Subject: Bag palletizing robot for our rental fleet

We rent packing-line equipment to cement, fertiliser and feed plants. Many of them still stack 50 kg bags by hand, and we want a four-axis palletizing robot arm, complete with bag gripper, that we can send out for a season. We expect to take 150 a year. It should sit in the middle of the market: price matters, but so does a machine that lasts many hirers.

The bags are paper or woven plastic, 400 mm wide and about 125 mm thick once flattened. They arrive on 50 mm rollers, 700 mm long, at 78 mm pitch. Bag centres on the pallet lie 1.6 to 2.1 m from the machine's centre, from a deck 150 mm high up to a stack of 1.8 m. With a pallet on either side the arm must turn through 270°. We need 400 bags an hour. The rated load is 100 kg at the tool flange, gripper included.

The tool flange must be ISO 9409-1-125-6-M10, so that our other grippers fit. Our base frames have eight M20 bolts on a 440 mm circle. Our control cabinets stand apart and plug in with size 24B and 16B connectors. Sites give 380 V three-phase and air at 6 bar.

The machine travels often. It must pass a 1.2 m gangway on a forklift and weigh no more than 1,100 kg.

The halls are full of abrasive dust, and hirers' operators are rough. Sooner or later someone drives an axis into its end at full speed. Our fitter must then have the machine working the same day, with hand tools and parts from his van. A bag must not fall when someone hits the stop button or the air fails.

The designer's answer:

**What the pallet asks of the arm**

I start from the bag. The gripper's underside will hang about 580 mm below the wrist pivot. To carry a bag over a 1.8 m stack, the wrist must rise to about 2.4 m. I put the shoulder 1,290 above the floor and 305 ahead of the waist axis, and the gripper's axis 295 ahead of the wrist. A bag centre at 2.1 m then puts the wrist 1.5 m ahead of the shoulder and 1.11 m above it, or 1.87 m away.

I let the arms open to 147° and no further, because the elbow's linkage loses its lever beyond that. Two equal links then span 1.918 times one link, so 973 mm is the least that works. I take 1,100 for both, which spans 2.11 m.

**Where the elbow drive sits**

The obvious place for the elbow drive is the elbow. Take the first layer at 2.1 m. Payload and wrist load the shoulder with 130 kg x 9.81 x 1.5 m = 1,910 N m. A 61 kg drive at the elbow adds 600 and the arms about 800. That makes 3,300 N m, where a 3 kW motor through a 185:1 reducer gives 19.1 x 185 x 0.85 = 3,000.

So both drives sit at the shoulder, in opposite cheeks of the turret. The elbow drive turns a 300 mm crank, and a link parallel to the lower arm works the forearm's tail. The shoulder now carries all that lies beyond the elbow at the elbow's lever. At its worst, leaning 75° forward, about 200 kg beyond the elbow gives 200 x 9.81 x 1.1 x 0.966 = 2,085 N m, and the lower arm adds about 415. That is 2,500 against 3,000. The elbow drive holds at most about 1,550 N m, with the forearm level.

A counterweight would allow smaller drives. To balance 2,085 N m on a 0.4 m lever takes 530 kg, which breaks the weight limit. There is none.

The link is one of the hardest-worked pieces. With the drives capped at 7,000 N m and the crank 33° from the link's line, it carries 7,000 / (0.3 x sin 33°) = 43 kN. It is bowed by 98 mm, so its 58 x 40 section sees 187 MPa of bending and 18 of pull, 205 in all. I make it of S355, which yields at 345 in this thickness.

**Keeping the bag level**

Two levelling rods and a rocker on the elbow's shaft keep the wrist level in every pose, with no motor. Toothed belts inside the arms would also do it. On 150 mm pulleys they would pull 370 N m / 0.075 m = 4.9 kN at rest and several times that in a stop, and a jumped tooth tips the bag.

The rods have a price. At the forearm's upper limit the front rod is within 12° of dead centre, and its lever on the wrist shrinks to 65 mm. It pulls 370 / 0.065 = 5.7 kN at rest, and I estimate 22 kN in an emergency stop. Both its ends therefore lie in forks, with pins held on both sides of the eye. The rod ends are rated at 42 kN.

**Waist, cables and a stop that is meant to bend**

The waist uses a hollow cycloidal reducer, whose own bearings carry the robot. Its motor stands beside the axis and drives a 100-tooth wheel with a 24-tooth pinion, 148:1 in all. That gives 19.1 x 148 x 0.85 = 2,400 N m. The leads and the air hose rise through a 56 mm bore in the middle. In the pedestal they hang in a slack loop of 1,160 mm, so half the 330° swing twists them by 142° a metre.

At full reach the turning parts have about 1,300 kg m² and, at 115°/s, 2.6 kJ. A rigid stop would pass that into the reducer. Instead a dog on the turret meets a removable 40 mm steel pin in a socket on the pedestal. I expect the pin to bend at about 55 kN; that needs a test. The fitter lifts it out and drops in another. Polyurethane buffers back the limits of shoulder and forearm and the angle between the arms. At the forearm's lower limit the lower arm sweeps the space ahead of the crank, so the crank has a heel on its other side, which meets a buffer low on the cheek. On a 190 mm lever the drive's 7,000 N m press it with 37 kN, and the 24 mm thick heel sees about 66 MPa at its root. Each axis has two reamed holes for an 8 mm pin, so the encoders can be zeroed on site.

**The gripper**

Squeezing the bag from its sides needs friction. For 500 N and a fivefold stop load at a coefficient of 0.3, each pad would press with 4.2 kN, which risks bursting a paper bag. Two jaws with eight 14 mm tines each reach under the bag instead, between the rollers, with 7 mm free on each side. The legs leave 442 mm for the bag. A hood comes down from 147 mm above the tines to as little as 107 and holds the bag during the swing. Its sides leave 412 mm, or 6 mm on each side of the bag.

Each jaw has a 63 mm cylinder. It pulls 1,680 N on an 87 mm lever, or 145 N m, where half a bag and half the hood's 589 N ask 545 N x 0.05 m = 27. A check valve on the gripper traps the air if the supply fails or a hose bursts ahead of it; the short hoses from it to the cylinders stay unguarded. A gauge and a release button outside the front beam let the fitter empty it safely. A burst in one of those short hoses would drop the bag, so each cylinder needs a piloted check valve screwed into its closing port. How the fitter then empties it has to be worked out. The tines are screwed on singly, as they will get bent.

The wrist's 1 kW motor and 81:1 reducer give 3.2 x 81 x 0.8 = 207 N m. The reducer's bearings take 784 N m of tilt. With the load's centre about 0.33 m below them, that allows 784 / (100 x 0.33) = 24 m/s² sideways, and the controller must keep its stops under that. The stop button cuts the motors' torque, though, so there the brakes set the stop, and its tilt on the wrist has to be worked out.

**Making 150 a year**

This volume pays for no large tooling, so the pedestal, turret, arms and wrist are laser- or torch-cut plate, welded, stress-relieved and then bored. Seats come after welding because the heat moves them. The lower arm is a closed box with 12 mm sides. At its first lightening hole the full 7,000 N m gives about 23 MPa, so stiffness governs. S355 goes where loads concentrate and S235 into the pedestal and turret. Only the round waist housing, with its ribs and inner ledge, is cast, in grey iron round a single core. Motor flanges are milled aluminium.

Reducers, motors, bearings and pneumatics are bought. Elbow and wrist turn on paired taper rollers behind lip seals. The near seal faces outward, so that fresh grease pushes dust out.

**Assembly and service**

The pedestal comes first, then the waist reducer, screwed from inside. Turret and waist motor follow. The lower arm goes between the cheeks with crank and link already on it, and both shoulder drives slide in from outside. Then come forearm, rocker, wrist, rods, gripper and cables. A shoulder motor comes off outward without opening the arm, once the arm is propped, as the brake goes with the motor.

**Check against the brief**

- 100 kg at the flange: met at rest by calculation; the tilt on the wrist in a hard stop is to be worked out and tested, and in a crash against the waist's pin it exceeds the reducer's rating. The gripper weighs about 50 kg, so a 50 kg bag uses it all.
- 1.6 to 2.1 m, deck to 1.8 m stack: met, with 1.36 to 2.39 m at the first layer and 2.39 m over the stack.
- 270° turn: met, 330°.
- Bags and rollers: met by the sizes above for a centred bag. How far off centre one may lie under the hood is to be tested, and the hood widened if that is too little.
- 400 bags an hour: to be tested. It leaves 9 s a bag, and heavy lifts at long reach run slower, as the motors give rated torque only up to half their top speed.
- Flange, bolt circle, connectors, 380 V and 6 bar: met.
- 1.2 m gangway: met in width, 1.08 m over the shoulder motors. The arm has no fork pockets, so it must travel on its base frame. Whether the frames have pockets and pass the gangway themselves is still to be asked of the buyer.
- 1,100 kg: estimated at 850 to 925 kg, to be weighed.
- Same-day repair after a crash: missed in part. Only the controller guards the gripper's turn and the tines above the floor. The gripper's turn needs a loose stop that its dog pushes along, as a fixed one would cut into the full 360°, and the gripper a part that yields before the wrist when the tines hit the floor. That part has to be worked out, and its weight saved elsewhere in the gripper. The bending pin and the buffers are to be tested, and so is the wrist's reducer, as the pin's 55 kN can stop the load at more than 24 m/s². At full reach, 0.305 + 2.11 + 0.295 = 2.7 m, with the pin 0.304 m from the axis, it is 55,000 x 0.304 / 1,300 x 2.7 = 35 m/s², and more closer in, where the inertia falls faster than the reach. So the wrist needs a reducer with a higher tilt rating, sized for the worst reach, and its sides further apart, as the present 133 mm reducer nearly fills the 140 mm between them.
- Bag held at a stop or air failure: missed if a short hose bursts, otherwise to be tested.
- Dust: to be tested.
- Mid-market price: not costed.
- A life of many hirers: not shown. The life of reducers and bearings and the fatigue of the link and the welds have to be calculated before release.

The weak spots are the front rod near its dead centre and the payload with nothing to spare.

Still missing from the model that follows, and all holding up its release:

- valves on the jaw cylinders, and a safe way to empty these
- an end stop for the gripper's turn
- the gripper's yielding part
- the stronger wrist reducer, and a wrist wide enough for it

design.py (build123d, millimetres) builds the pieces and their assembly, and ends with product, the parts list, where each made piece names the folder of its shop programs. Its other words: bodies: what moves as one, the first standing still; joins: how the copies of a body hold; joints: a tree, each at 0 in the pose drawn; loops: pins that close a linkage; couples: gears, screws, belts and cables; cables: drawn only; order: each copy with the way it comes from, and how far; show: about six seconds of the product at work; stands: false if it is held, hung or bolted down; mounted: what a wall, door or bench holds; carries: the load of its use; yearly: how many are made in a year; spec: the ratings, loads, sizes and flows of such a product; drives: what moves each axis; tools: tool points with their payload. Part 1 of 5:

FILE: design.py
"""Four-axis bag palletizer on a pedestal: welded plate links, cycloidal drives and a pneumatic finger gripper."""

from collections import namedtuple
from functools import cache
from math import acos, atan2, cos, degrees, dist, pi, radians, sin, sqrt, tan

from build123d import *


def polar(length, angle, origin=(0, 0)):
    return origin[0] + length * cos(radians(angle)), origin[1] + length * sin(radians(angle))


def plus(a, b, times=1):
    return a[0] + times * b[0], a[1] + times * b[1]


def circle_of(count, d, first=0):
    return [polar(d / 2, first + 360 * k / count) for k in range(count)]


def corners(x, y):
    return [(x, y), (-x, y), (-x, -y), (x, -y)]


# Skeleton, as (x, z) in the plane of the arm
SHOULDER = (-305, 1290)
ARM = 1100  # lower arm, forearm, link and both rods, between centres
LEAN = 26.5  # lower arm, forward of upright
DROOP = 41.5  # forearm, below level
CRANK = 300  # crank and forearm tail
REAR, FRONT = (300, 155), (-290, 145)  # rod pins, from the elbow
WRIST_REACH = 295  # wrist pivot to axis 4
PEDESTAL_TURN = -40
ELBOW = polar(ARM, 90 + LEAN, SHOULDER)
WRIST = polar(ARM, 180 + DROOP, ELBOW)
CRANK_PIN, TAIL_PIN = polar(CRANK, DROOP, SHOULDER), polar(CRANK, DROOP, ELBOW)
ROD_PINS = [plus(SHOULDER, REAR), plus(ELBOW, REAR), plus(ELBOW, FRONT), plus(WRIST, FRONT)]
LEAN_RANGE, DROOP_RANGE, OVERRUN = (-40, 75), (-15, 100), 2.5  # the buffers stand OVERRUN beyond the ranges
ARMS_FOLDED = 31.5  # two more buffers keep the arms between this angle and its supplement
WAIST_SWING, WRIST_SWING = 165, 180
WAIST_MID = -90  # from the pedestal's turn: the waist's dead sector lies over the hatch

# Fits and fasteners
LEAD = 1  # lead-in chamfer of seats and spigots
SLIP = 0.04  # play of a spigot or pin in its H7 bore
PRESS = 0.05  # interference of a press fit, and of a taper bearing's cup in its P7 seat
BALL_PRESS = 0.02  # of a ball or cylindrical roller bearing in its N7 seat
PUSH = 0.01  # of a k5 journal in its bearing
FLOAT = 1  # at the shoulder of a bearing that must find its own place along the axis
RUN = 0.1  # between the fixed and moving parts of a bought unit
WELD_PLAY = 0.3  # of a boss or sleeve in the plate that it is welded to
SPOT = 1  # depth of a seat that is faced into raw plate after welding
CLEAR = {3: 3.4, 4: 4.5, 5: 5.5, 6: 6.6, 8: 9, 10: 11, 12: 13.5, 16: 17.5}
HEAD = {3: 5.5, 4: 7, 5: 8.5, 6: 10, 8: 13, 10: 16, 12: 18, 16: 24}
KEY = {3: 2.5, 4: 3, 5: 4, 6: 5, 8: 6, 10: 8, 12: 10, 16: 14}
PITCH = {3: 0.5, 4: 0.7, 5: 0.8, 6: 1, 8: 1.25, 10: 1.5, 12: 1.75, 16: 2}
CLAMP_D = 7  # covered holes by which wide plates are held for boring
DOWEL_D, DOWEL_L = 10, 24
HEAVY_WASHER = {8: (8.4, 23, 4), 12: (13, 35, 5), 16: (17, 45, 6)}  # DIN 6340
Buffer = namedtuple("Buffer", "d high stud reach")
BUFFER, SHOULDER_BUFFER = Buffer(50, 30, 10, 20), Buffer(80, 40, 12, 20)
ZERO_D, ZERO_DEEP, ZERO_R, ZERO_POSE = 8, 20, 205, 30  # a pin through two reamed holes zeroes each axis: lean and droop at ZERO_POSE, the others at mid-range

# Pedestal
FLOOR_W, FLOOR_T, FLOOR_OPENING = 720, 20, 340
ANCHOR_D, ANCHORS = 22, circle_of(8, 440, 22.5)  # M20 anchors inside the column
COLUMN_W, COLUMN_CORNER, COLUMN_T, COLUMN_BEND, COLUMN_H = 556, 62, 8, 10, 707
TOP_W, TOP_CORNER, TOP_T, TOP_SEAT, TOP_SEAT_D = 592, 48, 20, 2, 346
TOP_CLAMPS = circle_of(4, 368, 45)
PEDESTAL_H = FLOOR_T + COLUMN_H + TOP_T - TOP_SEAT
CORNER_R = (COLUMN_W - COLUMN_CORNER) / sqrt(2) - COLUMN_T  # from the axis to the inside of the column's corners
RIB_W, RIB_H, RIB_TIP, RIB_ASIDE = 105, 120, 20, 20  # in the corners, beside the column's seams, so that their toes lie where plate and wall bend least
HATCH_Z, HATCH, HATCH_OPENING, HATCH_T = 360, (336, 510, 95), (270, 440, 70), 4  # wide, high, corner radius
HATCH_SCREWS = [*corners(152, 152), *corners(96, 236), (152, 0), (-152, 0)]
PANEL_Z, PANEL, PANEL_OPENING, PANEL_T = 230, (260, 320, 12), (200, 260, 15), 4  # connector panel
PANEL_SCREWS = [*corners(116, 144), (116, 0), (-116, 0)]
Socket = namedtuple("Socket", "at cut screws")
SOCKETS, SOCKET_W, SOCKET_DEEP = [Socket((0, -95), 112, (65, 16)), Socket((0, -25), 86, (51.5, 16))], 35, 18  # bulkhead housings, size 24B for power and 16B for signals
SOCKET_SCREWS = [plus(socket.at, at) for socket in SOCKETS for at in corners(*socket.screws)]
EARTH_AT, EARTH_LOCK_T, LUG_T, LUG_D, LUG_BARREL = (80, 420), 0.7, 0.8, 12, (6, 12, 20)  # in the column's wall, above the panel
BOARD, BOARD_AT, BOARD_T, STANDOFF_D, STANDOFF_L = (90, 50), (-40, 85), 1.6, 4.2, 12
BOARD_HOLES, BOARD_PLUGS = corners(BOARD[0] / 2 - 5, BOARD[1] / 2 - 5), [(32, 0), (-32, 0)]  # plugs of the battery and of the encoders
BATTERY_AT, BATTERY_SCREWS = (55, 85), [(0, 37), (0, -37)]
AIR_AT, AIR_OUT, AIR_STEP, AIR_SCREWS = (-18, 548), 42, 56, [(0, 32), (0, -32)]
AIR_HOLE_AT, AIR_HOLE_D = (170, 505), 20
LOCKOUT_AT, LOCKOUT, LOCKOUT_HOLE_D, LOCKOUT_SCREWS = (-70, 500), (60, 60, 44), 24, [(0, 22), (0, -22)]  # in the wall above the panel
REAR_CORNER = 135  # the column's corner that carries the harness bracket and the waist's stop
BRACKET_Z, BRACKET_W, BRACKET_R, BRACKET_T, HANG_R = 200, 44, 44, 12, 130  # the leads hang from the bracket in a half circle
STOP_R, STOP_D, STOP_L, STOP_SLEEVE = 304, 40, 200, (39, 68, 60)  # the waist's stop pin, with a sleeve stretched over its top
STOP_SOCKET, STOP_PLAY, STOP_MOUTH = (70, 130, 60), 0.3, 3
ZERO_POST, ZERO_POST_R = (20, 30, 133), 232  # the waist's zero has a post of its own, which no crash touches

# Waist: hollow cycloidal reducer, size 320C; heights from the pedestal's seat
WAIST_RATIO = 35.6
WAIST_SPIGOT_D, WAIST_CARRIER_D, WAIST_CARRIER_H, WAIST_SKIRT_D = 200, 340, 112, 386
WAIST_CASE_D, WAIST_BAND, WAIST_PILOT_D, WAIST_PILOT_H, WAIST_CIRCLE = 440, (53, 105), 390, 8, 415
BASE_SCREWS, CASE_SCREWS = circle_of(12, 280, 15), circle_of(16, WAIST_CIRCLE, 19)
HOUSING_D, HOUSING_BORE, HOUSING_H, HOUSING_DRAFT, HOUSING_TAP = 446, 380, 110, 1, 30
HOUSING_CORE_D, HOUSING_BORED = 374, (16, 66)  # the bore stays as cast only between these heights
HOUSING_RIBS, HOUSING_RIB_W, HOUSING_RIB_OUT, HOUSING_RIB_FIRST = 8, 22, 5, 35
HOUSING_LEDGE_D, HOUSING_LEDGE, HOUSING_CLAMPS = 336, (38, 54), circle_of(4, 356, 45)
HOUSING_ZERO_ANGLE, HOUSING_ZERO_Z = HOUSING_RIB_FIRST + 3 * 360 / HOUSING_RIBS, 15  # in a rib
WAIST_DOG_ANGLE, WAIST_DOG_SEAT, WAIST_DOG_Z = REAR_CORNER - 180 - WAIST_MID, 228, 65  # on a pad of the housing, opposite the stop pin at mid-range
WAIST_DOG_T, WAIST_DOG_FOOT, WAIST_DOG_NOSE, WAIST_PAD_OVER = 50, (30, 132), (96, 60), 3
WAIST_DOG_SCREWS, WAIST_DOG_SINK, WAIST_DOG_TAP = (-48, 48), (26, 16), 32
WAIST_PAD_BACK_D, WAIST_PAD_BACK_Z = 457, 104  # the pad's corners are cut back under the turntable's rim
WAIST_DOG_DOWELS, WAIST_DOG_DOWEL, WAIST_DOG_DOWEL_DEEP = (-20, 20), (16, 40), 22
MODULE, WHEEL_TEETH, PINION_TEETH, BACKLASH = 2.5, 100, 24, 0.1
MOTOR_OFFSET, MOTOR_TURN = MODULE * (WHEEL_TEETH + PINION_TEETH) / 2, -25  # the motor stands beside the link's plane
MOTOR_AT = polar(MOTOR_OFFSET, MOTOR_TURN)
SUN_D, SUN_FLANGE_D, SUN_FOOT, WHEEL_Z, WHEEL_T, WHEEL_WEB, WHEEL_RIM_D = 124, 170, 98, 179, 25, 12, 210
WHEEL_SCREWS, SUN_FLANGE_T = circle_of(8, 148), 15
Bearing = namedtuple("Bearing", "name bore od width grams")
SUN_BEARING, PINION_BEARING = Bearing("61817", 85, 110, 13, 270), Bearing("61909", 45, 68, 12, 130)
SUN_LOW_Z, SUN_HIGH_Z, SUN_PLAY = SUN_FOOT - 3 - SUN_BEARING.width, WHEEL_Z + WHEEL_WEB - SUN_BEARING.width, 0.3
PINION_FACE, PINION_L, PINION_SHANK, PINION_POCKET, PINION_COLLAR = 29, 94, PINION_BEARING.bore, 32, (51, 40)
TUBE_BORE, TUBE_END_D, TUBE_PILOT_D, TUBE_FLANGE_D, TUBE_FLANGE_T, TUBE_FOOT = 56, 70, 94, 130, 10, 60
TUBE_SCREWS, TUBE_SPOT_D = circle_of(4, 112), TUBE_FLANGE_D + 4
TUBE_SEAL, PINION_SEAL, INPUT_SEAL = (TUBE_END_D, 90, 10), (PINION_SHANK, 62, 8), (40, 62, 7)
TUBE_SEAL_Z = SUN_LOW_Z - 3 - TUBE_SEAL[2]

# Turret
TABLE_R, TABLE_T, TABLE_SEAT, TABLE_SEAT_D, TABLE_FRONT, TABLE_HALF = 246, 30, 5, (HOUSING_BORE - SLIP, 458), -250, 172
HOUSING_Z = PEDESTAL_H + WAIST_BAND[1]
TABLE_Z = HOUSING_Z + HOUSING_H - TABLE_SEAT
DECK = TABLE_Z + TABLE_T
TABLE_SCREWS = [polar(WAIST_CIRCLE / 2, way * angle) for angle in (15, 32, 62, 72, 108, 118, 148, 168) for way in (1, -1)]
TABLE_DOWELS, TABLE_SINK, TABLE_SINK_D = [polar(WAIST_CIRCLE / 2, 158)], 13, 20
NIPPLE_AT, TABLE_CLAMPS = (-130, 0), [(-205, 120), (-205, -120)]  # the clamp holes lie outside the housing
SEAT_H, SEAT_FOOT, SEAT_SPIGOT_D, SEAT_SPIGOT, SEAT_SEAL_Z, SEAT_TAP, SEAT_SPOT_OVER = 39, 15, 80, 23, 15, 21, 2
SEAT_SCREWS, SEAT_BEARING_FLOOR = [(24, -79), (52, -79), (-24, 79), (-52, 79)], PINION_BEARING.width + 3 * FLOAT - SEAT_SPIGOT
SEAT_TAPS = [polar(y, MOTOR_TURN + 90, polar(x, MOTOR_TURN, MOTOR_AT)) for x, y in SEAT_SCREWS]
SEAT_ON_TABLE = Pos(MOTOR_AT) * Rot(0, 0, MOTOR_TURN)
CHEEK_IN, CHEEK_T, CHEEK_R, CHEEK_TIP_R, CHEEK_FOOT = 135, 25, 184, 40, (-240, 100)
CHEEK_EYE, CHEEK_EYE_D, CHEEK_CABLE, CHEEK_CABLE_D = (-80, 1405), 62, (-133, 1092), 42
CHEEK_BORE = 288  # the bore clears the reducer, which sits in the ring
RING_D, RING_T, RING_CLAMPS = 356, 25, corners(*polar(154, 33.75))  # under the reducer's flange
GUSSET_W, GUSSET_H, GUSSET_FOOT, GUSSET_TIP, GUSSET_T = 72, 410, 66, 4, 6
CROSS_X, CROSS_H, CROSS_T = (-232, -92), 70, 10
CROSS_DISH, CROSS_TOE = 30, 12  # the top edge is dished, so that it meets each cheek in a soft toe
CRANK_STOP, STOP_W, STOP_T = 30, 70, 25
ARM_STOP, ARM_STOP_T, ARM_STOP_BACK, ARM_STOP_TAP = 80, 120, 25, 26  # one block on the near cheek carries both shoulder buffers

# Shoulder and elbow drives: cycloidal reducer, size 320E; heights from its output face
ARM_RATIO = 185
OUTPUT_Y, OUTPUT_D, OUTPUT_H, OUTPUT_PILOT_D, OUTPUT_PILOT = 117, 245, 104, 100, 6
CASE_D, CASE_PILOT_D, CASE_PILOT, CASE_T = 325, 284, 8, 30
CASE_Z = CHEEK_IN + CHEEK_T + RING_T - OUTPUT_Y
FLANGE_SCREWS = circle_of(16, 304)
CARRIER_SCREWS = [polar(103, group + step) for group in (60, 180, 300) for step in (-24, -8, 8, 24)]
CARRIER_SEAT, CARRIER_TAP = 95, 20.5  # the threads are blind, as they lie inside the output's O-ring
FLANGE_T, FLANGE_BOSS_D, FLANGE_H, FLANGE_ROOM_D, FLANGE_ROOM, FLANGE_SEAL_Z, FLANGE_PLUGS = 28, 200, 46, 236, 21, 26, circle_of(2, 222, 90)
FLANGE_Y = OUTPUT_Y + CASE_Z + CASE_T
Motor = namedtuple("Motor", "square plate pilot spigot circle screw shaft reach key stator brake length cap rotor power signal tie ties")
BIG = Motor(130, 12, 110, 5, 145, 8, 22, 57, (6, 36), 170, 228, 280, 92, 66, 150, 255, 5, 108)  # 130 servo flange
SMALL = Motor(80, 10, 70, 3, 90, 6, 19, 35, (6, 22), 100, 138, 170, 60, 40, 78, 154, 3, 67)  # 80 servo flange
Plug = namedtuple("Plug", "thread d high long")
LONG_PLUG, SHORT_PLUG, SIGNAL_PLUG = Plug(23, 28, 50, 44), Plug(23, 28, 30, 44), Plug(17, 22, 30, 36)  # M23 for power and M17 for the encoders, so that neither fits the other's socket
MOTOR_TAP, KEY_SUNK = 19, 3.5

# Lower arm, crank and link
ARM_HALF, ARM_T, ARM_R, ARM_HOLE_D, ARM_HOLES = 85, 12, (125, 78), 100, (300, 600, 900)  # width and walls
WEB_T, WEB_IN, WEB_SPAN, REAR_WEB_SPAN = 6, 7, (50, 930), (70, 884)
NOSE_AT, NOSE_R = (952, 8), 48  # a rolled plate closes the box beyond the last hole, as near to the elbow as the forearm's swing allows
BUFFER_BAR_W, BUFFER_BAR_T, BUFFER_Y = 50, 15, 26  # behind the rear web
HUB_D, BARREL_D, BARREL_BORE, BARREL_OUT = 236, 146, 118, 4
STUB_BEARING, STUB_BEARING_Y, STUB_COLLAR_D = Bearing("61918", 90, 125, 18, 590), 68, 110
BOSS_D, BOSS_T, BOSS_SPIGOT_D = 140, 12, 100
DOG_RIM, DOG_T, DOG_ANGLE, DOG_LEVER = [(0, 0, 95), (235, -22, 0), (235, 22, 0)], 50, 160, 184  # meets the forward buffer
PAD_AT, PAD_L, PAD_W, PAD_T = 200, 90, 60, 40  # on the rear web, meets the backward buffer
CHEEK_ZEROS = [polar(ZERO_R, ZERO_POSE), polar(ZERO_R, 90 + ZERO_POSE + DOG_ANGLE)]  # over the crank and over the dog
CRANK_T, CRANK_R, CRANK_SPIGOT_D, CRANK_FLANGE_T, CRANK_PIN_SCREWS = 24, (122, 56), 56, 12, circle_of(8, 84, 22.5)
CRANK_HEEL, HEEL_LEVER = [(0, 0, 75), (*polar(220, 198), 30)], 190  # meets a buffer at the forearm's lower limit
CRANK_Y = OUTPUT_Y - CRANK_T
CRANK_CLAMPS = [(230, 0), (118, 68), (118, -68)]  # all outside the output's O-ring
LINK_T, LINK_Y, LINK_EYE_R, LINK_BOW, LINK_W, LINK_KNEES = 40, 30, 46, 98, 58, (225, 855)
CRANK_EYE = Bearing("BS2-2206-2RS", 30, 62, 25, 340)  # aligns itself by 30 minutes of arc, where the crank pin tilts by 11
TAIL_EYE = Bearing("NNF5006-2LS", 30, 55, 34, 350)  # rigid, so that the link doesn't roll
EYE_BEARINGS, EYE_SHOULDER_D, EYE_LIP, EYE_NIPPLES = (CRANK_EYE, TAIL_EYE), 36, 7, (240, 300)
REAR_WEB = CRANK * sin(radians(ARMS_FOLDED)) - LINK_EYE_R - BUFFER.high  # lies parallel to the link, whose eyes meet its two buffers
FOLD_BUFFERS = [CRANK * cos(radians(ARMS_FOLDED)), ARM - CRANK * cos(radians(ARMS_FOLDED))]
CAP_D, CAP_T, CAP_SCREWS, CAP_TAP = 90, 6, circle_of(6, 76, 30), 14
WASHER_D, WASHER_T, WASHER_STEP_D = 56, 10, 46

# Forearm and its pivots
FOREARM_HALF, FOREARM_T, FOREARM_PLATE_T, FOREARM_IN = 60, 6, 5, 6  # width and walls
FOREARM_RIM = [(-CRANK, 0, 46), (0, -60, 62), (ARM, 0, 54), (120, 50, -40), (0, 0, 70), (-110, 65, -45)]
FOREARM_PLATES = [(0, 80, -8), (1, -8, 16.5), (2, 16.5, -62)]  # edge of the rim, and what the plate leaves free at each end; they run on to each other and to both sleeves
TAIL_BOSS_D, TAIL_BOSS_T, TAIL_SPIGOT_D, PIN_HEAD_D, PIN_HEAD_T = 72, 10, 50, 78, 8
PULLER, PULLER_TAP = 10, 20  # a thread in the middle of each pin's head
Pivot = namedtuple("Pivot", "bearing cup seal sleeve half nut")
ELBOW_PIVOT = Pivot(Bearing("32012", 60, 95, 23, 590), 17.5, (75, 95, 8), 120, 68, (2, 80, 20))
WRIST_PIVOT = Pivot(Bearing("32009", 45, 75, 20, 340), 15.5, (55, 75, 8), 92, 65, (1.5, 65, 18))
PIVOT_GAP, SEAL_RING_L, COLLAR_D, COLLAR_T = 5, 15, 72, 5
STACK_OUT, BOSS_PAD, CENTRING_W = 2, 1, 20  # a clamped sleeve ends beyond its welded fork, so the fork's width doesn't count

# Rocker and rods
ROCKER_T, ROCKER_BEARING = 15, Bearing("3007-2RS", 35, 62, 20, 240)
ROCKER_RIM = [(0, 0, 50), (106, -32, -52), (*REAR, 26), (-20, 410, -300), (*FRONT, 24), (-114, -30, -62)]
CUP_Y, CUP_D, CUP_SPIGOT_D, CUP_GAP, CUP_SHOULDER_D, ROCKER_SHOULDER_D = 106, 88, 76, 4, 56, 43
FRONT_L, FRONT_ANGLE = dist(FRONT, (0, 0)), degrees(atan2(FRONT[1], FRONT[0]))
EAR_T, EAR_TAIL, EAR_R, EAR_BORE = 12, 150, (18, 24), 25
ROCKER_RIB_T, ROCKER_RIB_KNEES, ROCKER_RIB_SHORT = 15, (65, 125), 35  # low over the elbow boss, and short of the rod end
ROD_Y, ROD_D, ROD_BORE, ROD_THREAD, ROD_SHORT, ROD_TAP = 115, 30, 17, 20, 48, 38
ROD_PITCHES = {"Fine": 1.5, "Coarse": 2.5}  # one at each end: a turn of the tube sets its length by 1
ROD_FOOT = 44, 5.5  # the spacer's wide foot on its plate
ROD_PIN_D, ROD_PIN_HEAD, ROD_BALL, ROD_BALL_W, ROD_EYE_D, ROD_EYE_W, ROD_STUD, JAM_T = 20, (26, 5), 35, 25, 50, 18, (31, 78), 10
TIE_OUT, TIES = 27, ([(275, 10), (515, 60), (830, 50)], [(190, 25), (330, 30), (520, 50), (830, 80)])  # along each rod, and turned outward
LOOP_D, LOOP_REACH, LOOP_T, ROCKER_LOOP, CHEEK_LOOP = 36, 48, 2, (-45, 145), (340, -125)  # harness clips, from the elbow and the shoulder
CHEEK_LOOP_SCREW, CHEEK_LOOP_TAP, ROCKER_LOOP_SCREW = plus(CHEEK_LOOP, (-LOOP_REACH, 0)), 14, plus(ROCKER_LOOP, (0, -LOOP_REACH))

# Wrist, from its pivot
WRIST_IN, WRIST_T, WRIST_FLOOR, WRIST_BASE_T, WRIST_BASE_X = WRIST_PIVOT.half + PIVOT_GAP, 12, -108, 20, (-372, -218)
WRIST_RIM = [(0, 0, 50), (-80, 138, -100), (-222, 46, 38), (-325, 45, 15), (-352, -43, -12), (-367, -60, 5), (-367, -103, 5), (-195, -48, 60)]
WRIST_EAR = [(-150, 118, -50), (*FRONT, 26), (-298, 89, -20)]  # the near side rises behind the horn as the fork's inner ear
WRIST_WEB, WRIST_WEB_T = ((-178, -100), (-75, -70)), 6
POST_AT, POST_D, POST_WALL, POST_OUT, HORN_R = (-198, 40), 54, 10, 8, (36, 30)  # the horn's post passes through both sides
WRIST_CLAMPS, WRIST_WAY, WRIST_WAY_D, WRIST_ZERO = [(-295, -20), (-60, -22)], (-165, -25), 32, (-66, 54)
WRIST_RATIO, GEARBOX_D, GEARBOX_PLATE, GEARBOX_PILOT_D, GEARBOX_H, GEARBOX_OUT_D, GEARBOX_OUT = 81, 133, 12, 113, 123, 94, 28  # cycloidal, size 25N
GEARBOX_SCREWS, TOOL_HUB_SCREWS, TOOL_HUB_DOWEL = circle_of(16, 123, 11.25), circle_of(6, 58), polar(29, 30)
HUB_DOWEL_SEAT, HUB_DOWEL_OUT = DOWEL_D - 0.02, 10  # pressed into the tool flange; the hub screws draw its free end into the reducer's H7 hole, short of the floor
GEARBOX_SPOT_D = GEARBOX_D + 3
TOOL_Z, TOOL_HUB_D, TOOL_T, TOOL_WEB, TOOL_PILOT = -158, 112, 12, 18, 3
TOOL_PILOT_D = GEARBOX_OUT_D + SLIP  # easy on the reducer's output, so that pilot and dowel go in together
TOOL_D, TOOL_RECESS_D, TOOL_SCREWS, TOOL_DOWEL = 160, 80, circle_of(6, 125, 30), (62.5, 0)  # ISO 9409-1-125-6-M10
TOOL_RING_BORE, TOOL_RING_OUT, ACCESS_D = 64, 6, 20  # the gripper's spigot, and the driver's way to the tool screws
VALVE_AT, VALVE, VALVE_SCREWS, VALVE_PORTS = (-295, -28), (67, 35, 22), [(11, -12), (-11, -12)], (-12, 12)
PORT_D, PORT_PITCH, PORT_DEEP, AIR_WAY, FITTING_H, FITTING_L, FITTING_TOP = 13.16, 1.337, 10, 6, 17, 22, 25  # G1/4
COIL_PLUG, COLLET_L = (29, VALVE[1] / 2 + 10), 8

# Gripper, from the tool flange's face
END_PLATE, END_SCREWS, END_BUSH, END_BUSH_D = (310, 230, 10), corners(135, 100), (-92, -88), 25
BEAM_W, BEAM_H, BEAM_L, BEAM_X, BEAM_CORE_D = 40, 80, 700, 135, 6.8  # slot 8 profile
PEG_L, PEG_DIAMOND = 10, (9, 4)  # of the beam's end cap; the diamond's diagonals leave two narrow lands of the round peg
SLOT = [(4.1, 0), (4.1, 4.3), (10, 4.3), (10, 7), (4.8, 12.2)]
BOTTOM_PLATE, BOTTOM_WINDOW, BOTTOM_WINDOW_Y, BOTTOM_SCREWS = (310, 690, 10), (210, 226), 162, corners(BEAM_X, 320)
BOTTOM_Z = -END_PLATE[2] - BEAM_H - BOTTOM_PLATE[2]
BLOCK_H, BLOCK_BOLTS, BLOCK_FOOT = 33.3, 95, 15  # UCP204
JAW_Y, JAW_Z, JAW_SHAFT_D, JAW_SQUARE, JAW_SWING = 150, BOTTOM_Z - BLOCK_H, 20, 14, 60
BLOCK_SCREWS = [*corners(BEAM_X, JAW_Y + BLOCK_BOLTS / 2), *corners(BEAM_X, JAW_Y - BLOCK_BOLTS / 2)]
TINES, TINE_STEP, TINE_D, TINE_OUT, TINE_TOP, TINE_DROP, TINE_BEND, TINE_L = 8, 78, 14, 78, -122, -279, 36, 208
TINE_AT, TINE_TAP = [(k - (TINES - 1) / 2) * TINE_STEP for k in range(TINES)], 10  # blind, so that the side in tension stays whole
BAR_W, BAR_T, BAR_END, BAR_DROPS = 20, 10, 12, (-137, -219)
JAW_ARM_T, JAW_ARM_W, JAW_HUB_R, JAW_ARM_BEND, JAW_ARM_KNEE = 15, 24, 23, 68, 92
JAW_ARM_X, JAW_ARM_IN = TINE_AT[-2], TINE_OUT + TINE_D / 2 + BAR_T
LEVER, LEVER_R, LEVER_HUB_D, LEVER_HUB_L, BUSH = 100, (27, 16), 36, 46, (16, 18, 15)
LEVER_PIN = polar(LEVER, 90 - JAW_SWING / 2)
STROKE, CYLINDER_D, CYLINDER_CAP, CYLINDER_L, CYLINDER_EYE, CLEVIS_L, CLEVIS_W = 100, 70, 32, 170, 117, 64, 32
CYLINDER_BORE, CYLINDER_TUBE = 63, 67
CYLINDER_PORTS = (0, CYLINDER_CAP - CYLINDER_L)
TRUNNION_Y, TRUNNION_Z, TRUNNION_X = JAW_Y + LEVER_PIN[0] + CYLINDER_EYE, JAW_Z + LEVER_PIN[1], CYLINDER_D / 2 + 2
TRUNNION_W, TRUNNION_R, TRUNNION_SCREWS = 54, 17, (-17, 17)
TRUNNION_H = TRUNNION_Z - BOTTOM_Z - BOTTOM_PLATE[2]
PRESSER, PRESSER_STROKE, PRESSER_PLATE, PRESSER_SCREWS, PRESSER_PORT_Z = (82, 32, 140), 40, 14, [(30, 0), (-30, 0)], -82
HOOD_L, HOOD_W, HOOD_H, HOOD_T, HOOD_BEND = 280, 420, 36, 4, 6
HOOD_Z = BOTTOM_Z - PRESSER[2] - PRESSER_PLATE
CHECK_AT, CHECK, CHECK_SCREWS, CHECK_PORT_X, CHECK_PORT_Z = (-90, 0), (36, 44, 46), [(0, 14), (0, -14)], 9, (36, 14)  # on the bottom plate
RELEASE, RELEASE_SCREWS, RELEASE_STEP = (56, 96, 25), [(BEAM_H / 4, 0), (-BEAM_H / 4, 0)], 29  # outside the front beam, midway between the jaw shafts

# Cables and hoses
POWER, WRIST_POWER, SIGNAL, WIRE, HOSE, BRANCH, BLEED, TUBE_RING = 14, 11, 8, 4, 10, 8, 4, 18.5
TUBE_LEADS = [(17, POWER), (55, SIGNAL), (201, POWER), (163, SIGNAL), (96, POWER), (135, SIGNAL), (244, WRIST_POWER), (339, SIGNAL), (311, SIGNAL), (280, HOSE)]
ARCH_R, ARCH_TURN = 75, 105  # the leads' bow from the base sockets over the harness bracket

ON_FLOOR = (Align.CENTER, Align.CENTER, Align.MIN)


# Sketches and features that many pieces share


def tangent(a, b):
    """The straight edge from circle a to circle b, each (x, y, r), anticlockwise; a negative r is a hollow."""
    normal = degrees(atan2(b[1] - a[1], b[0] - a[0]) - acos((a[2] - b[2]) / dist(a[:2], b[:2])))
    return polar(a[2], normal, a), polar(b[2], normal, b), normal


def rim(*circles):
    """A plate's outline, drawn anticlockwise round circles (x, y, r); r = 0 is a sharp corner."""
    edges = [tangent(a, b) for a, b in zip(circles, circles[1:] + circles[:1])]
    with BuildSketch() as sketch:
        with BuildLine():
            for circle, before, after in zip(circles, edges[-1:] + edges, edges):
                if circle[2]:
                    sweep = (after[2] - before[2]) % 360 - 360 * (circle[2] < 0)
                    ThreePointArc(before[1], polar(circle[2], before[2] + sweep / 2, circle), after[0])
                Line(after[0], after[1])
        make_face()
    return sketch.sketch


def half_section(*points):
    """The half section of a round piece, through corners (diameter, z) or (diameter, z, chamfer)."""
    outline, spots = [], [Vector(p[0] / 2, p[1]) for p in points]
    for k, (point, spot) in enumerate(zip(points, spots)):
        neighbours = spots[k - 1], spots[(k + 1) % len(spots)]
        outline += [spot + (other - spot).normalized() * point[2] for other in neighbours] if len(point) > 2 else [spot]
    with BuildSketch(Plane.XZ) as sketch:
        with BuildLine():
            Polyline(*outline, close=True)
        make_face()
    return sketch.sketch


def octagon(width, corner, radius):
    with BuildSketch() as sketch:
        Rectangle(width, width)
        chamfer(sketch.vertices(), corner)
        fillet(sketch.vertices(), radius)
    return sketch.sketch


def gear_outline(teeth):
    """Involute teeth of 20 degrees, the first on +x."""
    pitch = MODULE * teeth / 2
    base, tip, root = pitch * cos(radians(20)), pitch + MODULE, pitch - 1.25 * MODULE

    def half(r):
        involute = lambda angle: tan(angle) - angle
        return degrees((pi * MODULE / 2 - BACKLASH) / (2 * pitch) + involute(radians(20)) - involute(acos(min(base / r, 1))))

    foot, edges = max(base, root), []
    for middle in (360 * k / teeth for k in range(teeth)):
        for way in (-1, 1):
            edges.append(Edge.make_three_point_arc(*(polar(r, middle + way * half(r)) for r in (foot, (foot + pitch + MODULE / 2) / 2, tip))))
            if foot > root:
                edges.append(Edge.make_line(*(polar(r, middle + way * half(r)) for r in (root, foot))))
        edges.append(Edge.make_line(polar(tip, middle - half(tip)), polar(tip, middle + half(tip))))
        edges.append(Edge.make_line(polar(root, middle + half(root)), polar(root, middle + 360 / teeth - half(root))))
    return Face(Wire(edges))


def drill(points, d, z0, z1):
    with Locations(*[(x, y, (z0 + z1) / 2) for x, y in points]):
        Cylinder(d / 2, abs(z1 - z0), mode=Mode.SUBTRACT)


def bore(points, d, floor, mouth, lead=LEAD):
    """Seats with a lead-in at their mouth."""
    drill(points, d, floor, mouth)
    way = 1 if mouth > floor else -1
    with Locations(*[(x, y, mouth - way * lead / 2) for x, y in points]):
        Cone(*(d / 2, d / 2 + lead)[::way], lead, mode=Mode.SUBTRACT)


def drill_across(places, d, depth):
    """Holes that go in against the z of each place."""
    with Locations(*places):
        Cylinder(d / 2, depth, align=(Align.CENTER, Align.CENTER, Align.MAX), mode=Mode.SUBTRACT)


def bore_across(places, d, depth, lead):
    drill_across(places, d, depth)
    with Locations(*places):
        Cone(d / 2, d / 2 + lead, lead, align=(Align.CENTER, Align.CENTER, Align.MAX), mode=Mode.SUBTRACT)


def seat_of(bearing, press=BALL_PRESS):
    return round(bearing.od - press, 2)


def keyway(shaft, key, z0, z1):
    with Locations((0, 0, min(z0, z1))):
        Box(shaft / 2 + key / 2 - 0.2, key, abs(z1 - z0), align=(Align.MIN, Align.CENTER, Align.MIN), mode=Mode.SUBTRACT)  # DIN 6885


def ring(inside, outside, length, lead=0.5):
    with BuildPart() as part:
        revolve(half_section((inside, 0, lead), (outside, 0, lead), (outside, length, lead), (inside, length, lead)), Axis.Z)
    return part.part


def strip(length, width, thickness):
    with BuildPart() as part:
        with BuildSketch():
            Rectangle(length, width, align=(Align.MIN, Align.CENTER))
        extrude(amount=thickness)
    return part.part


# Pedestal


def make_floor_plate():
    with BuildPart() as plate:
        with BuildSketch():
            RectangleRounded(FLOOR_W, FLOOR_W, 4)
        extrude(amount=FLOOR_T)
        drill([(0, 0)], FLOOR_OPENING, 0, FLOOR_T)
        drill(ANCHORS, ANCHOR_D, 0, FLOOR_T)
    return plate.part


def wall(face, u=0, z=0, out=0):
    """A place on the column's outside; face 0 looks to -y, and each next one a quarter turn further."""
    return Rot(0, 0, 90 * face) * Pos(u, -COLUMN_W / 2 - out, z) * Rot(90, 0, 0)


def column_half(opening, height, screws):
    with BuildPart() as half:
        extrude(octagon(COLUMN_W, COLUMN_CORNER, COLUMN_BEND + COLUMN_T), COLUMN_H)
        extrude(octagon(COLUMN_W - 2 * COLUMN_T, COLUMN_CORNER - COLUMN_T * (2 - sqrt(2)), COLUMN_BEND), COLUMN_H, mode=Mode.SUBTRACT)
        split(bisect_by=Plane((0, 0, 0), z_dir=(1, -1, 0)))
        with BuildSketch(Plane(wall(0, 0, height))):
            RectangleRounded(*opening)
        extrude(amount=-COLUMN_T, mode=Mode.SUBTRACT)
        drill_across([wall(0, u, height + v) for u, v in screws], 8, COLUMN_T)
    return half.part


def make_column_front():
    with BuildPart() as half:
        add(column_half(HATCH_OPENING, HATCH_Z, HATCH_SCREWS))
        drill_across([wall(1, *plus(AIR_AT, at)) for at in AIR_SCREWS], 6, COLUMN_T)
        drill_across([wall(1, *AIR_HOLE_AT)], AIR_HOLE_D, COLUMN_T)
    return half.part


def make_column_rear():
    with BuildPart() as half:
        add(column_half(PANEL_OPENING, PANEL_Z, PANEL_SCREWS))
        drill_across([wall(0, *EARTH_AT)], 6, COLUMN_T)
        drill_across([wall(0, *LOCKOUT_AT)], LOCKOUT_HOLE_D, COLUMN_T)
        drill_across([wall(0, *plus(LOCKOUT_AT, at)) for at in LOCKOUT_SCREWS], CLEAR[6], COLUMN_T)
    return half.part


def make_top_plate():
    with BuildPart() as plate:
        extrude(octagon(TOP_W, TOP_CORNER, 10), TOP_T)
        drill([(0, 0)], TOP_SEAT_D, TOP_T - TOP_SEAT, TOP_T)
        bore([(0, 0)], WAIST_SPIGOT_D, 0, TOP_T - TOP_SEAT)
        drill(BASE_SCREWS, CLEAR[16], 0, TOP_T)
        drill(TOP_CLAMPS, CLAMP_D, 0, TOP_T)
    return plate.part


def make_pedestal_rib():
    with BuildPart() as rib:
        with BuildSketch():
            Polygon((0, -10), (0, -RIB_H), (RIB_TIP, -RIB_H), (RIB_W, -RIB_TIP), (RIB_W, 0), (10, 0), align=None)
        extrude(amount=COLUMN_T)
    return rib.part


def make_harness_bracket():
    with BuildPart() as bracket:
        with BuildSketch() as outline:
            Circle(BRACKET_R)
            Rectangle(CORNER_R - 2 * HANG_R, BRACKET_W, align=(Align.MIN, Align.CENTER))
            fillet(outline.vertices().filter_by_position(Axis.X, 1, BRACKET_R), 20)
        extrude(amount=BRACKET_T)
        drill([(0, 0)], TUBE_BORE, 0, BRACKET_T)
    return bracket.part


def make_stop_pin():
    """The waist's stop. At full speed and reach it takes the 2.6 kJ by bending 35 degrees, at 55 kN, and is then lifted out and changed."""
    with BuildPart() as pin:
        revolve(half_section((0, 0), (STOP_D, 0, 2), (STOP_D, STOP_L, 2), (0, STOP_L)), Axis.Z)
    return pin.part


def stop_port(r):
    """The place of the screw that keeps the stop pin in its socket, at a radius."""
    return Pos(r, 0, STOP_SOCKET[2] / 2) * Rot(0, 90, 0)


def make_stop_socket():
    with BuildPart() as socket:
        Box(*STOP_SOCKET, align=ON_FLOOR)
        bore([(0, 0)], STOP_D + STOP_PLAY, 0, STOP_SOCKET[2], STOP_MOUTH)
        drill_across([stop_port(STOP_SOCKET[0] / 2)], 6, STOP_SOCKET[0] / 2)
    return socket.part


ZERO_POST_HOLE = Pos(ZERO_POST[0] / 2, 0, WAIST_BAND[1] + HOUSING_ZERO_Z - TOP_SEAT) * Rot(0, 90, 0)


def make_zero_post():
    with BuildPart() as post:
        Box(*ZERO_POST, align=ON_FLOOR)
        drill_across([ZERO_POST_HOLE], ZERO_D, ZERO_POST[0])
    return post.part


def make_hatch():
    with BuildPart() as hatch:
        with BuildSketch():
            RectangleRounded(*HATCH)
        extrude(amount=HATCH_T)
        drill(HATCH_SCREWS, CLEAR[8], 0, HATCH_T)
    return hatch.part


def make_connector_panel():
    with BuildPart() as panel:
        with BuildSketch():
            RectangleRounded(*PANEL)
            for socket in SOCKETS:
                with Locations(socket.at):
                    RectangleRounded(socket.cut, SOCKET_W, 2, mode=Mode.SUBTRACT)
        extrude(amount=PANEL_T)
        drill(PANEL_SCREWS, CLEAR[8], 0, PANEL_T)
        drill(SOCKET_SCREWS + [plus(BATTERY_AT, at) for at in BATTERY_SCREWS], 4, 0, PANEL_T)
        drill([plus(BOARD_AT, at) for at in BOARD_HOLES], STANDOFF_D, 0, PANEL_T)
    return panel.part


def make_battery_board():
    with BuildPart() as board:
        with BuildSketch():
            Rectangle(*BOARD)
        extrude(amount=BOARD_T)
        drill(BOARD_HOLES, 3.2, 0, BOARD_T)
    return board.part


# Waist and turret


def housing_blank(stock=0):
    """The waist housing's drafted outside with its ribs and the dog's pad; stock lengthens both ends."""
    slope, low, high = tan(radians(HOUSING_DRAFT)), -stock, HOUSING_H + stock
    d_low, d_high = (HOUSING_D - 2 * slope * (HOUSING_H - z) for z in (low, high))
    with BuildPart() as blank:
        revolve(half_section((0, low), (d_low, low), (d_high, high), (0, high)), Axis.Z)
        for z, d in ((low, d_low), (high, d_high)):
            with BuildSketch(Plane.XY.offset(z)):
                with Locations((d / 2 - 4, 0)):
                    Trapezoid(HOUSING_RIB_W + d - d_low + 6, HOUSING_RIB_OUT + 4, 50, rotation=-90, align=(Align.CENTER, Align.MIN))
        rib = loft(mode=Mode.PRIVATE)
        with PolarLocations(0, HOUSING_RIBS, HOUSING_RIB_FIRST):
            add(rib)
        pad_low = WAIST_DOG_Z - WAIST_DOG_T / 2 - WAIST_PAD_OVER
        with BuildSketch(Plane(Rot(0, 0, WAIST_DOG_ANGLE) * Pos(WAIST_DOG_SEAT + WAIST_PAD_OVER, 0, pad_low))):
            RectangleRounded(40, WAIST_DOG_FOOT[1] + WAIST_PAD_OVER, 6, align=(Align.MAX, Align.CENTER))
        extrude(amount=high - pad_low, taper=-HOUSING_DRAFT)
        fillet(blank.edges(Select.NEW), 2.5)
    return blank.part


def housing_room(stock=0):
    (low, high), d = HOUSING_LEDGE, HOUSING_CORE_D
    return half_section((0, -stock), (d, -stock), (d, low, 3), (HOUSING_LEDGE_D, low), (HOUSING_LEDGE_D, high), (d, high, 3), (d, HOUSING_H + stock), (0, HOUSING_H + stock))


def dog_holes(across, x=0, turn=90):
    """Places on the waist dog's faces that look outward, or inward with a turn of -90."""
    return [Pos(x, y) * Rot(0, turn, 0) for y in across]


WAIST_PAD = Rot(0, 0, WAIST_DOG_ANGLE) * Pos(WAIST_DOG_SEAT, 0, WAIST_DOG_Z)
HOUSING_ZERO = Rot(0, 0, HOUSING_ZERO_ANGLE) * Pos(HOUSING_D / 2 + HOUSING_RIB_OUT, 0, HOUSING_ZERO_Z) * Rot(0, 90, 0)


def make_waist_housing():
    with BuildPart() as housing:
        add(housing_blank())
        revolve(housing_room(), Axis.Z, mode=Mode.SUBTRACT)
        bore([(0, 0)], WAIST_PILOT_D, WAIST_PILOT_H + 0.2, 0)
        drill([(0, 0)], HOUSING_BORE, 0, HOUSING_BORED[0])  # the O-ring's land
        bore([(0, 0)], HOUSING_BORE, HOUSING_BORED[1], HOUSING_H)  # the turntable's pilot, and room for the pinion
        drill(CASE_SCREWS, 12, 0, HOUSING_TAP)
        drill(TABLE_SCREWS, 12, HOUSING_H - HOUSING_TAP, HOUSING_H)
        bore(TABLE_DOWELS, DOWEL_D, HOUSING_H - 16, HOUSING_H, 0.5)
        drill(HOUSING_CLAMPS, CLAMP_D, *HOUSING_LEDGE)
        with Locations(WAIST_PAD):
            Box(10, HOUSING_D, HOUSING_H, align=(Align.MIN, Align.CENTER, Align.CENTER), mode=Mode.SUBTRACT)
        with Locations((0, 0, WAIST_PAD_BACK_Z)):
            add(make_washer(WAIST_PAD_BACK_D, 2 * TABLE_R, HOUSING_H - WAIST_PAD_BACK_Z), mode=Mode.SUBTRACT)
        drill_across([WAIST_PAD * hole for hole in dog_holes(WAIST_DOG_SCREWS)], 16, WAIST_DOG_TAP)
        bore_across([WAIST_PAD * hole for hole in dog_holes(WAIST_DOG_DOWELS)], WAIST_DOG_DOWEL[0], WAIST_DOG_DOWEL_DEEP, 0.5)
        drill_across([HOUSING_ZERO], ZERO_D, ZERO_DEEP)
    return housing.part


def make_waist_dog():
    """Two dowels take the blow, and two screws that are reached from outside hold it on its pad."""
    foot = WAIST_DOG_FOOT[0]
    with BuildPart() as dog:
        with BuildSketch() as outline:
            Rectangle(*WAIST_DOG_FOOT, align=(Align.MIN, Align.CENTER))
            Rectangle(*WAIST_DOG_NOSE, align=(Align.MIN, Align.CENTER))
            fillet(outline.vertices().filter_by_position(Axis.X, foot, WAIST_DOG_NOSE[0]), 4)
        extrude(amount=WAIST_DOG_T / 2, both=True)
        drill_across(dog_holes(WAIST_DOG_SCREWS, foot), CLEAR[16], foot)
        drill_across(dog_holes(WAIST_DOG_SCREWS, foot), *WAIST_DOG_SINK)
        bore_across(dog_holes(WAIST_DOG_DOWELS, 0, -90), WAIST_DOG_DOWEL[0], WAIST_DOG_DOWEL_DEEP, 0.5)
    return dog.part


# Wheel and pinion are hobbed in tempered steel and then gas-nitrided, 0.3 deep and 600 HV, with no quench to move their teeth.


def wheel_blank():
    return half_section((SUN_D, 0, LEAD), (MODULE * (WHEEL_TEETH + 2), 0), (MODULE * (WHEEL_TEETH + 2), WHEEL_T),
                        (WHEEL_RIM_D, WHEEL_T, LEAD), (WHEEL_RIM_D, WHEEL_WEB), (SUN_D, WHEEL_WEB))


def make_waist_wheel():
    with BuildPart() as wheel:
        revolve(wheel_blank(), Axis.Z)
        extrude(gear_outline(WHEEL_TEETH), WHEEL_T, dir=(0, 0, 1), mode=Mode.INTERSECT)
        drill(WHEEL_SCREWS, CLEAR[8], 0, WHEEL_WEB)
    return wheel.part


PINION_STEP = PINION_L - (BIG.reach - BIG.spigot - 1)  # the motor's shaft ends 1 short of the washer


def pinion_blank():
    tip, shank, (collar, shoulder) = MODULE * (PINION_TEETH + 2), PINION_SHANK + PUSH, PINION_COLLAR
    return half_section((PINION_POCKET, 0, LEAD), (tip, 0, LEAD), (tip, PINION_FACE, LEAD), (collar, PINION_FACE), (collar, shoulder), (shank, shoulder), (shank, PINION_L, 2),
                        (BIG.shaft, PINION_L, 0.5), (BIG.shaft, PINION_STEP), (PINION_POCKET, PINION_STEP))


def make_waist_pinion():
    with BuildPart() as pinion:
        revolve(pinion_blank(), Axis.Z)
        extrude(gear_outline(PINION_TEETH), PINION_L, dir=(0, 0, 1), mode=Mode.INTERSECT)
        keyway(BIG.shaft, BIG.key[0], PINION_STEP, PINION_L)
    return pinion.part

def make_cable_tube():
    """The high sun bearing slides on it, and its shoulder keeps the sun down on the low one."""
    deck, shoulder, seat = DECK - SPOT - PEDESTAL_H, SUN_HIGH_Z + SUN_BEARING.width + SUN_PLAY, SUN_BEARING.bore - SLIP / 2
    with BuildPart() as tube:
        revolve(half_section((TUBE_BORE, TUBE_FOOT, 2), (TUBE_END_D, TUBE_FOOT, 2), (TUBE_END_D, SUN_HIGH_Z - 3), (seat, SUN_HIGH_Z - 3, LEAD),
                             (seat, shoulder), (TUBE_PILOT_D - SLIP, shoulder, LEAD), (TUBE_PILOT_D - SLIP, deck), (TUBE_FLANGE_D, deck),
                             (TUBE_FLANGE_D, deck + TUBE_FLANGE_T, LEAD), (TUBE_BORE, deck + TUBE_FLANGE_T, 4)), Axis.Z)
        drill(TUBE_SCREWS, CLEAR[8], deck, deck + TUBE_FLANGE_T)
    return tube.part


def seat_foot(over=0):
    """The outline of the motor seat's foot, or of the spot under it."""
    corner = BIG.square / 2 - 10
    half = [(-corner, -corner, 10), (-2, -BIG.square / 2 - 12, -12), *[(*at, 13) for at in SEAT_SCREWS[:2]]]
    return rim(*[(way * x, way * y, r + over) for way in (1, -1) for x, y, r in half])


def make_turntable():
    with BuildPart() as table:
        extrude(rim((0, 0, TABLE_R), (TABLE_FRONT + 12, TABLE_HALF - 12, 12), (TABLE_FRONT + 12, 12 - TABLE_HALF, 12)), TABLE_T)
        revolve(half_section(*[(d, z) for d, z in zip(TABLE_SEAT_D + TABLE_SEAT_D[::-1], (0, 0, TABLE_SEAT, TABLE_SEAT))]), Axis.Z, mode=Mode.SUBTRACT)
        drill([(0, 0)], TUBE_SPOT_D, TABLE_T - SPOT, TABLE_T)
        bore([(0, 0)], TUBE_PILOT_D, 0, TABLE_T - SPOT)
        extrude(Pos(0, 0, TABLE_T) * SEAT_ON_TABLE * seat_foot(SEAT_SPOT_OVER), -SPOT, mode=Mode.SUBTRACT)
        bore([MOTOR_AT], SEAT_SPIGOT_D, 0, TABLE_T - SPOT)
        drill(TABLE_SCREWS, CLEAR[12], 0, TABLE_T)
        drill(TABLE_SCREWS, TABLE_SINK_D, TABLE_T - TABLE_SINK, TABLE_T)
        bore(TABLE_DOWELS, DOWEL_D, TABLE_T, TABLE_SEAT, 0.5)
        drill(TUBE_SCREWS, 8, 0, TABLE_T)
        drill(SEAT_TAPS, 10, TABLE_T - SEAT_TAP, TABLE_T)
        drill([NIPPLE_AT], 6, 0, TABLE_T)
        drill(TABLE_CLAMPS, CLAMP_D, 0, TABLE_T)
    return table.part


def make_motor_seat():
    with BuildPart() as seat:
        with BuildSketch():
            RectangleRounded(BIG.square, BIG.square, 10)
        extrude(amount=SEAT_H)
        extrude(seat_foot(), SEAT_FOOT)
        revolve(half_section((0, -SEAT_SPIGOT), (SEAT_SPIGOT_D - SLIP, -SEAT_SPIGOT, LEAD), (SEAT_SPIGOT_D - SLIP, 0), (0, 0)), Axis.Z)
        bore([(0, 0)], BIG.pilot, SEAT_H - BIG.spigot - 1, SEAT_H)
        bore([(0, 0)], PINION_SEAL[1], SEAT_SEAL_Z, SEAT_H - BIG.spigot - 1)
        drill([(0, 0)], PINION_SHANK + 5, -SEAT_SPIGOT, SEAT_SEAL_Z)
        bore([(0, 0)], PINION_BEARING.od, SEAT_BEARING_FLOOR, -SEAT_SPIGOT)
        drill(motor_screws(BIG), BIG.screw, SEAT_H - MOTOR_TAP, SEAT_H)
        drill(SEAT_SCREWS, CLEAR[10], 0, SEAT_FOOT)
    return seat.part


def make_cheek():
    about_axis = lambda point: plus(point, SHOULDER, -1)
    with BuildPart() as cheek:
        extrude(rim((0, 0, CHEEK_R), *[(*about_axis((x, DECK)), 0) for x in CHEEK_FOOT], (*REAR, CHEEK_TIP_R)), CHEEK_T)
        drill([(0, 0)], CHEEK_BORE, 0, CHEEK_T)
        drill([about_axis(CHEEK_EYE)], CHEEK_EYE_D, 0, CHEEK_T)
        drill([about_axis(CHEEK_CABLE)], CHEEK_CABLE_D, 0, CHEEK_T)
        bore([REAR], ROD_PIN_D, CHEEK_T, 0, 0.5)
        drill(RING_CLAMPS, CLAMP_D, 0, CHEEK_T)
        drill(CHEEK_ZEROS, ZERO_D, 0, CHEEK_T)
        drill([CHEEK_LOOP_SCREW], 6, 0, CHEEK_LOOP_TAP)
    return cheek.part


def make_cheek_ring():
    with BuildPart() as boss:
        Cylinder(RING_D / 2, RING_T, align=ON_FLOOR)
        bore([(0, 0)], CASE_PILOT_D, 0, RING_T)
        drill(FLANGE_SCREWS, 12, 0, RING_T)
        drill(RING_CLAMPS, CLAMP_D, 0, RING_T)
    return boss.part


GUSSET_SLOPE = (GUSSET_FOOT, 0), (GUSSET_TIP, GUSSET_H)


def make_gusset_side():
    with BuildPart() as side:
        with BuildSketch():
            Polygon((0, 8), (8, 0), *GUSSET_SLOPE, (0, GUSSET_H), align=None)
        extrude(amount=GUSSET_T)
    return side.part


def make_gusset_face():
    return strip(dist(*GUSSET_SLOPE), GUSSET_W, GUSSET_T)


def make_cross_plate():
    with BuildPart() as plate:
        with BuildSketch() as outline:
            Rectangle(2 * CHEEK_IN, CROSS_H, align=(Align.CENTER, Align.MIN))
            chamfer(outline.vertices().group_by(Axis.Y)[0], 12)  # room for the cheeks' seams
            with Locations((0, CROSS_H)):
                SlotOverall(2 * (CHEEK_IN - CROSS_TOE), 2 * CROSS_DISH, mode=Mode.SUBTRACT)
        extrude(amount=CROSS_T)
    return plate.part


def stop_seats():
    """The middle of each shoulder buffer's base, from the shoulder, and the way it faces: to the arm's pad, and to the dog."""
    arm = 90 + LEAN_RANGE[0] - OVERRUN
    flank = 90 + LEAN_RANGE[1] + OVERRUN + DOG_ANGLE + tangent(DOG_RIM[2], DOG_RIM[0])[2]
    return [(polar(REAR_WEB + PAD_T + SHOULDER_BUFFER.high, arm - 90, polar(PAD_AT, arm)), arm + 90),
            (polar(DOG_RIM[0][2] + SHOULDER_BUFFER.high, flank, polar(DOG_LEVER, flank - 90)), flank + 180)]


ARM_STOP_SEATS = [Pos(*at, ARM_STOP_T - ARM_STOP) * Rot(0, 0, facing) * Rot(0, 90, 0) for at, facing in stop_seats()]


def make_arm_stop():
    ((pad, pad_way), (dog, dog_way)), r = stop_seats(), SHOULDER_BUFFER.d / 2
    pad_end, dog_end = polar(r + 5, pad_way - 90, pad), polar(r + 5, dog_way + 90, dog)
    with BuildPart() as block:
        with BuildSketch():
            Polygon(polar(r - 2, dog_way - 90, dog), dog_end, polar(-ARM_STOP_BACK, dog_way, dog_end), polar(-ARM_STOP_BACK, pad_way, pad_end), pad_end, polar(2 * r, pad_way + 90, pad), align=None)
        extrude(amount=ARM_STOP_T)
        drill_across(ARM_STOP_SEATS, SHOULDER_BUFFER.stud, ARM_STOP_TAP)
    return block.part


def make_crank_stop():
    with BuildPart() as bar:
        extrude(rim((0, STOP_W / 2, 0), (0, -STOP_W / 2, 0), (CRANK_STOP, 0, BUFFER.d / 2)), STOP_T)
        drill([(CRANK_STOP, 0)], BUFFER.stud, 0, STOP_T)
    return bar.part


def motor_screws(motor):
    return circle_of(4, motor.circle, 45)


def make_motor_flange():
    recess = FLANGE_H - BIG.spigot - 1
    with BuildPart() as flange:
        revolve(half_section((CASE_PILOT_D, 0, LEAD), (CASE_D, 0), (CASE_D, FLANGE_T, LEAD), (FLANGE_BOSS_D, FLANGE_T), (FLANGE_BOSS_D, FLANGE_H, 3),
                             (BIG.pilot, FLANGE_H, LEAD), (BIG.pilot, recess), (INPUT_SEAL[1], recess, LEAD), (INPUT_SEAL[1], FLANGE_SEAL_Z),
                             (INPUT_SEAL[0] + 6, FLANGE_SEAL_Z), (INPUT_SEAL[0] + 6, FLANGE_ROOM), (FLANGE_ROOM_D, FLANGE_ROOM),
                             (FLANGE_ROOM_D, CASE_PILOT + 0.2), (CASE_PILOT_D, CASE_PILOT + 0.2)), Axis.Z)
        drill(FLANGE_SCREWS, CLEAR[12], 0, FLANGE_T)
        drill(motor_screws(BIG), BIG.screw, FLANGE_H - MOTOR_TAP, FLANGE_H)
        drill(FLANGE_PLUGS, 10, FLANGE_ROOM, FLANGE_T)  # grease inlet and outlet
    return flange.part


# Lower arm, crank and link

ARM_RIM = [(0, 0, ARM_R[0]), (ARM, 0, ARM_R[1])]


def inset(circles, edge, depth, start, end):
    """The line of a plate that lies depth inside an edge of a rim, and stops short of its ends."""
    a, b, normal = tangent(circles[edge], circles[(edge + 1) % len(circles)])
    return polar(start, normal + 90, polar(-depth, normal, a)), polar(-end, normal + 90, polar(-depth, normal, b))


WEB_LINE, WEB_W = inset(ARM_RIM, 1, WEB_IN, ARM - WEB_SPAN[1], WEB_SPAN[0]), 2 * (ARM_HALF - ARM_T)


def make_arm_side():
    with BuildPart() as side:
        extrude(rim(*ARM_RIM), ARM_T)
        drill([(u, 0) for u in ARM_HOLES], ARM_HOLE_D, 0, ARM_T)
        drill([(0, 0)], BARREL_D + WELD_PLAY, 0, ARM_T)
        drill([(ARM, 0)], BOSS_SPIGOT_D + WELD_PLAY, 0, ARM_T)
    return side.part


def make_arm_web():
    return strip(dist(*WEB_LINE), WEB_W, WEB_T)


def make_rear_web():
    with BuildPart() as web:
        add(strip(REAR_WEB_SPAN[1] - REAR_WEB_SPAN[0], WEB_W, WEB_T))
        drill([(u - REAR_WEB_SPAN[0], BUFFER_Y) for u in FOLD_BUFFERS], CLEAR[BUFFER.stud], 0, WEB_T)
    return web.part
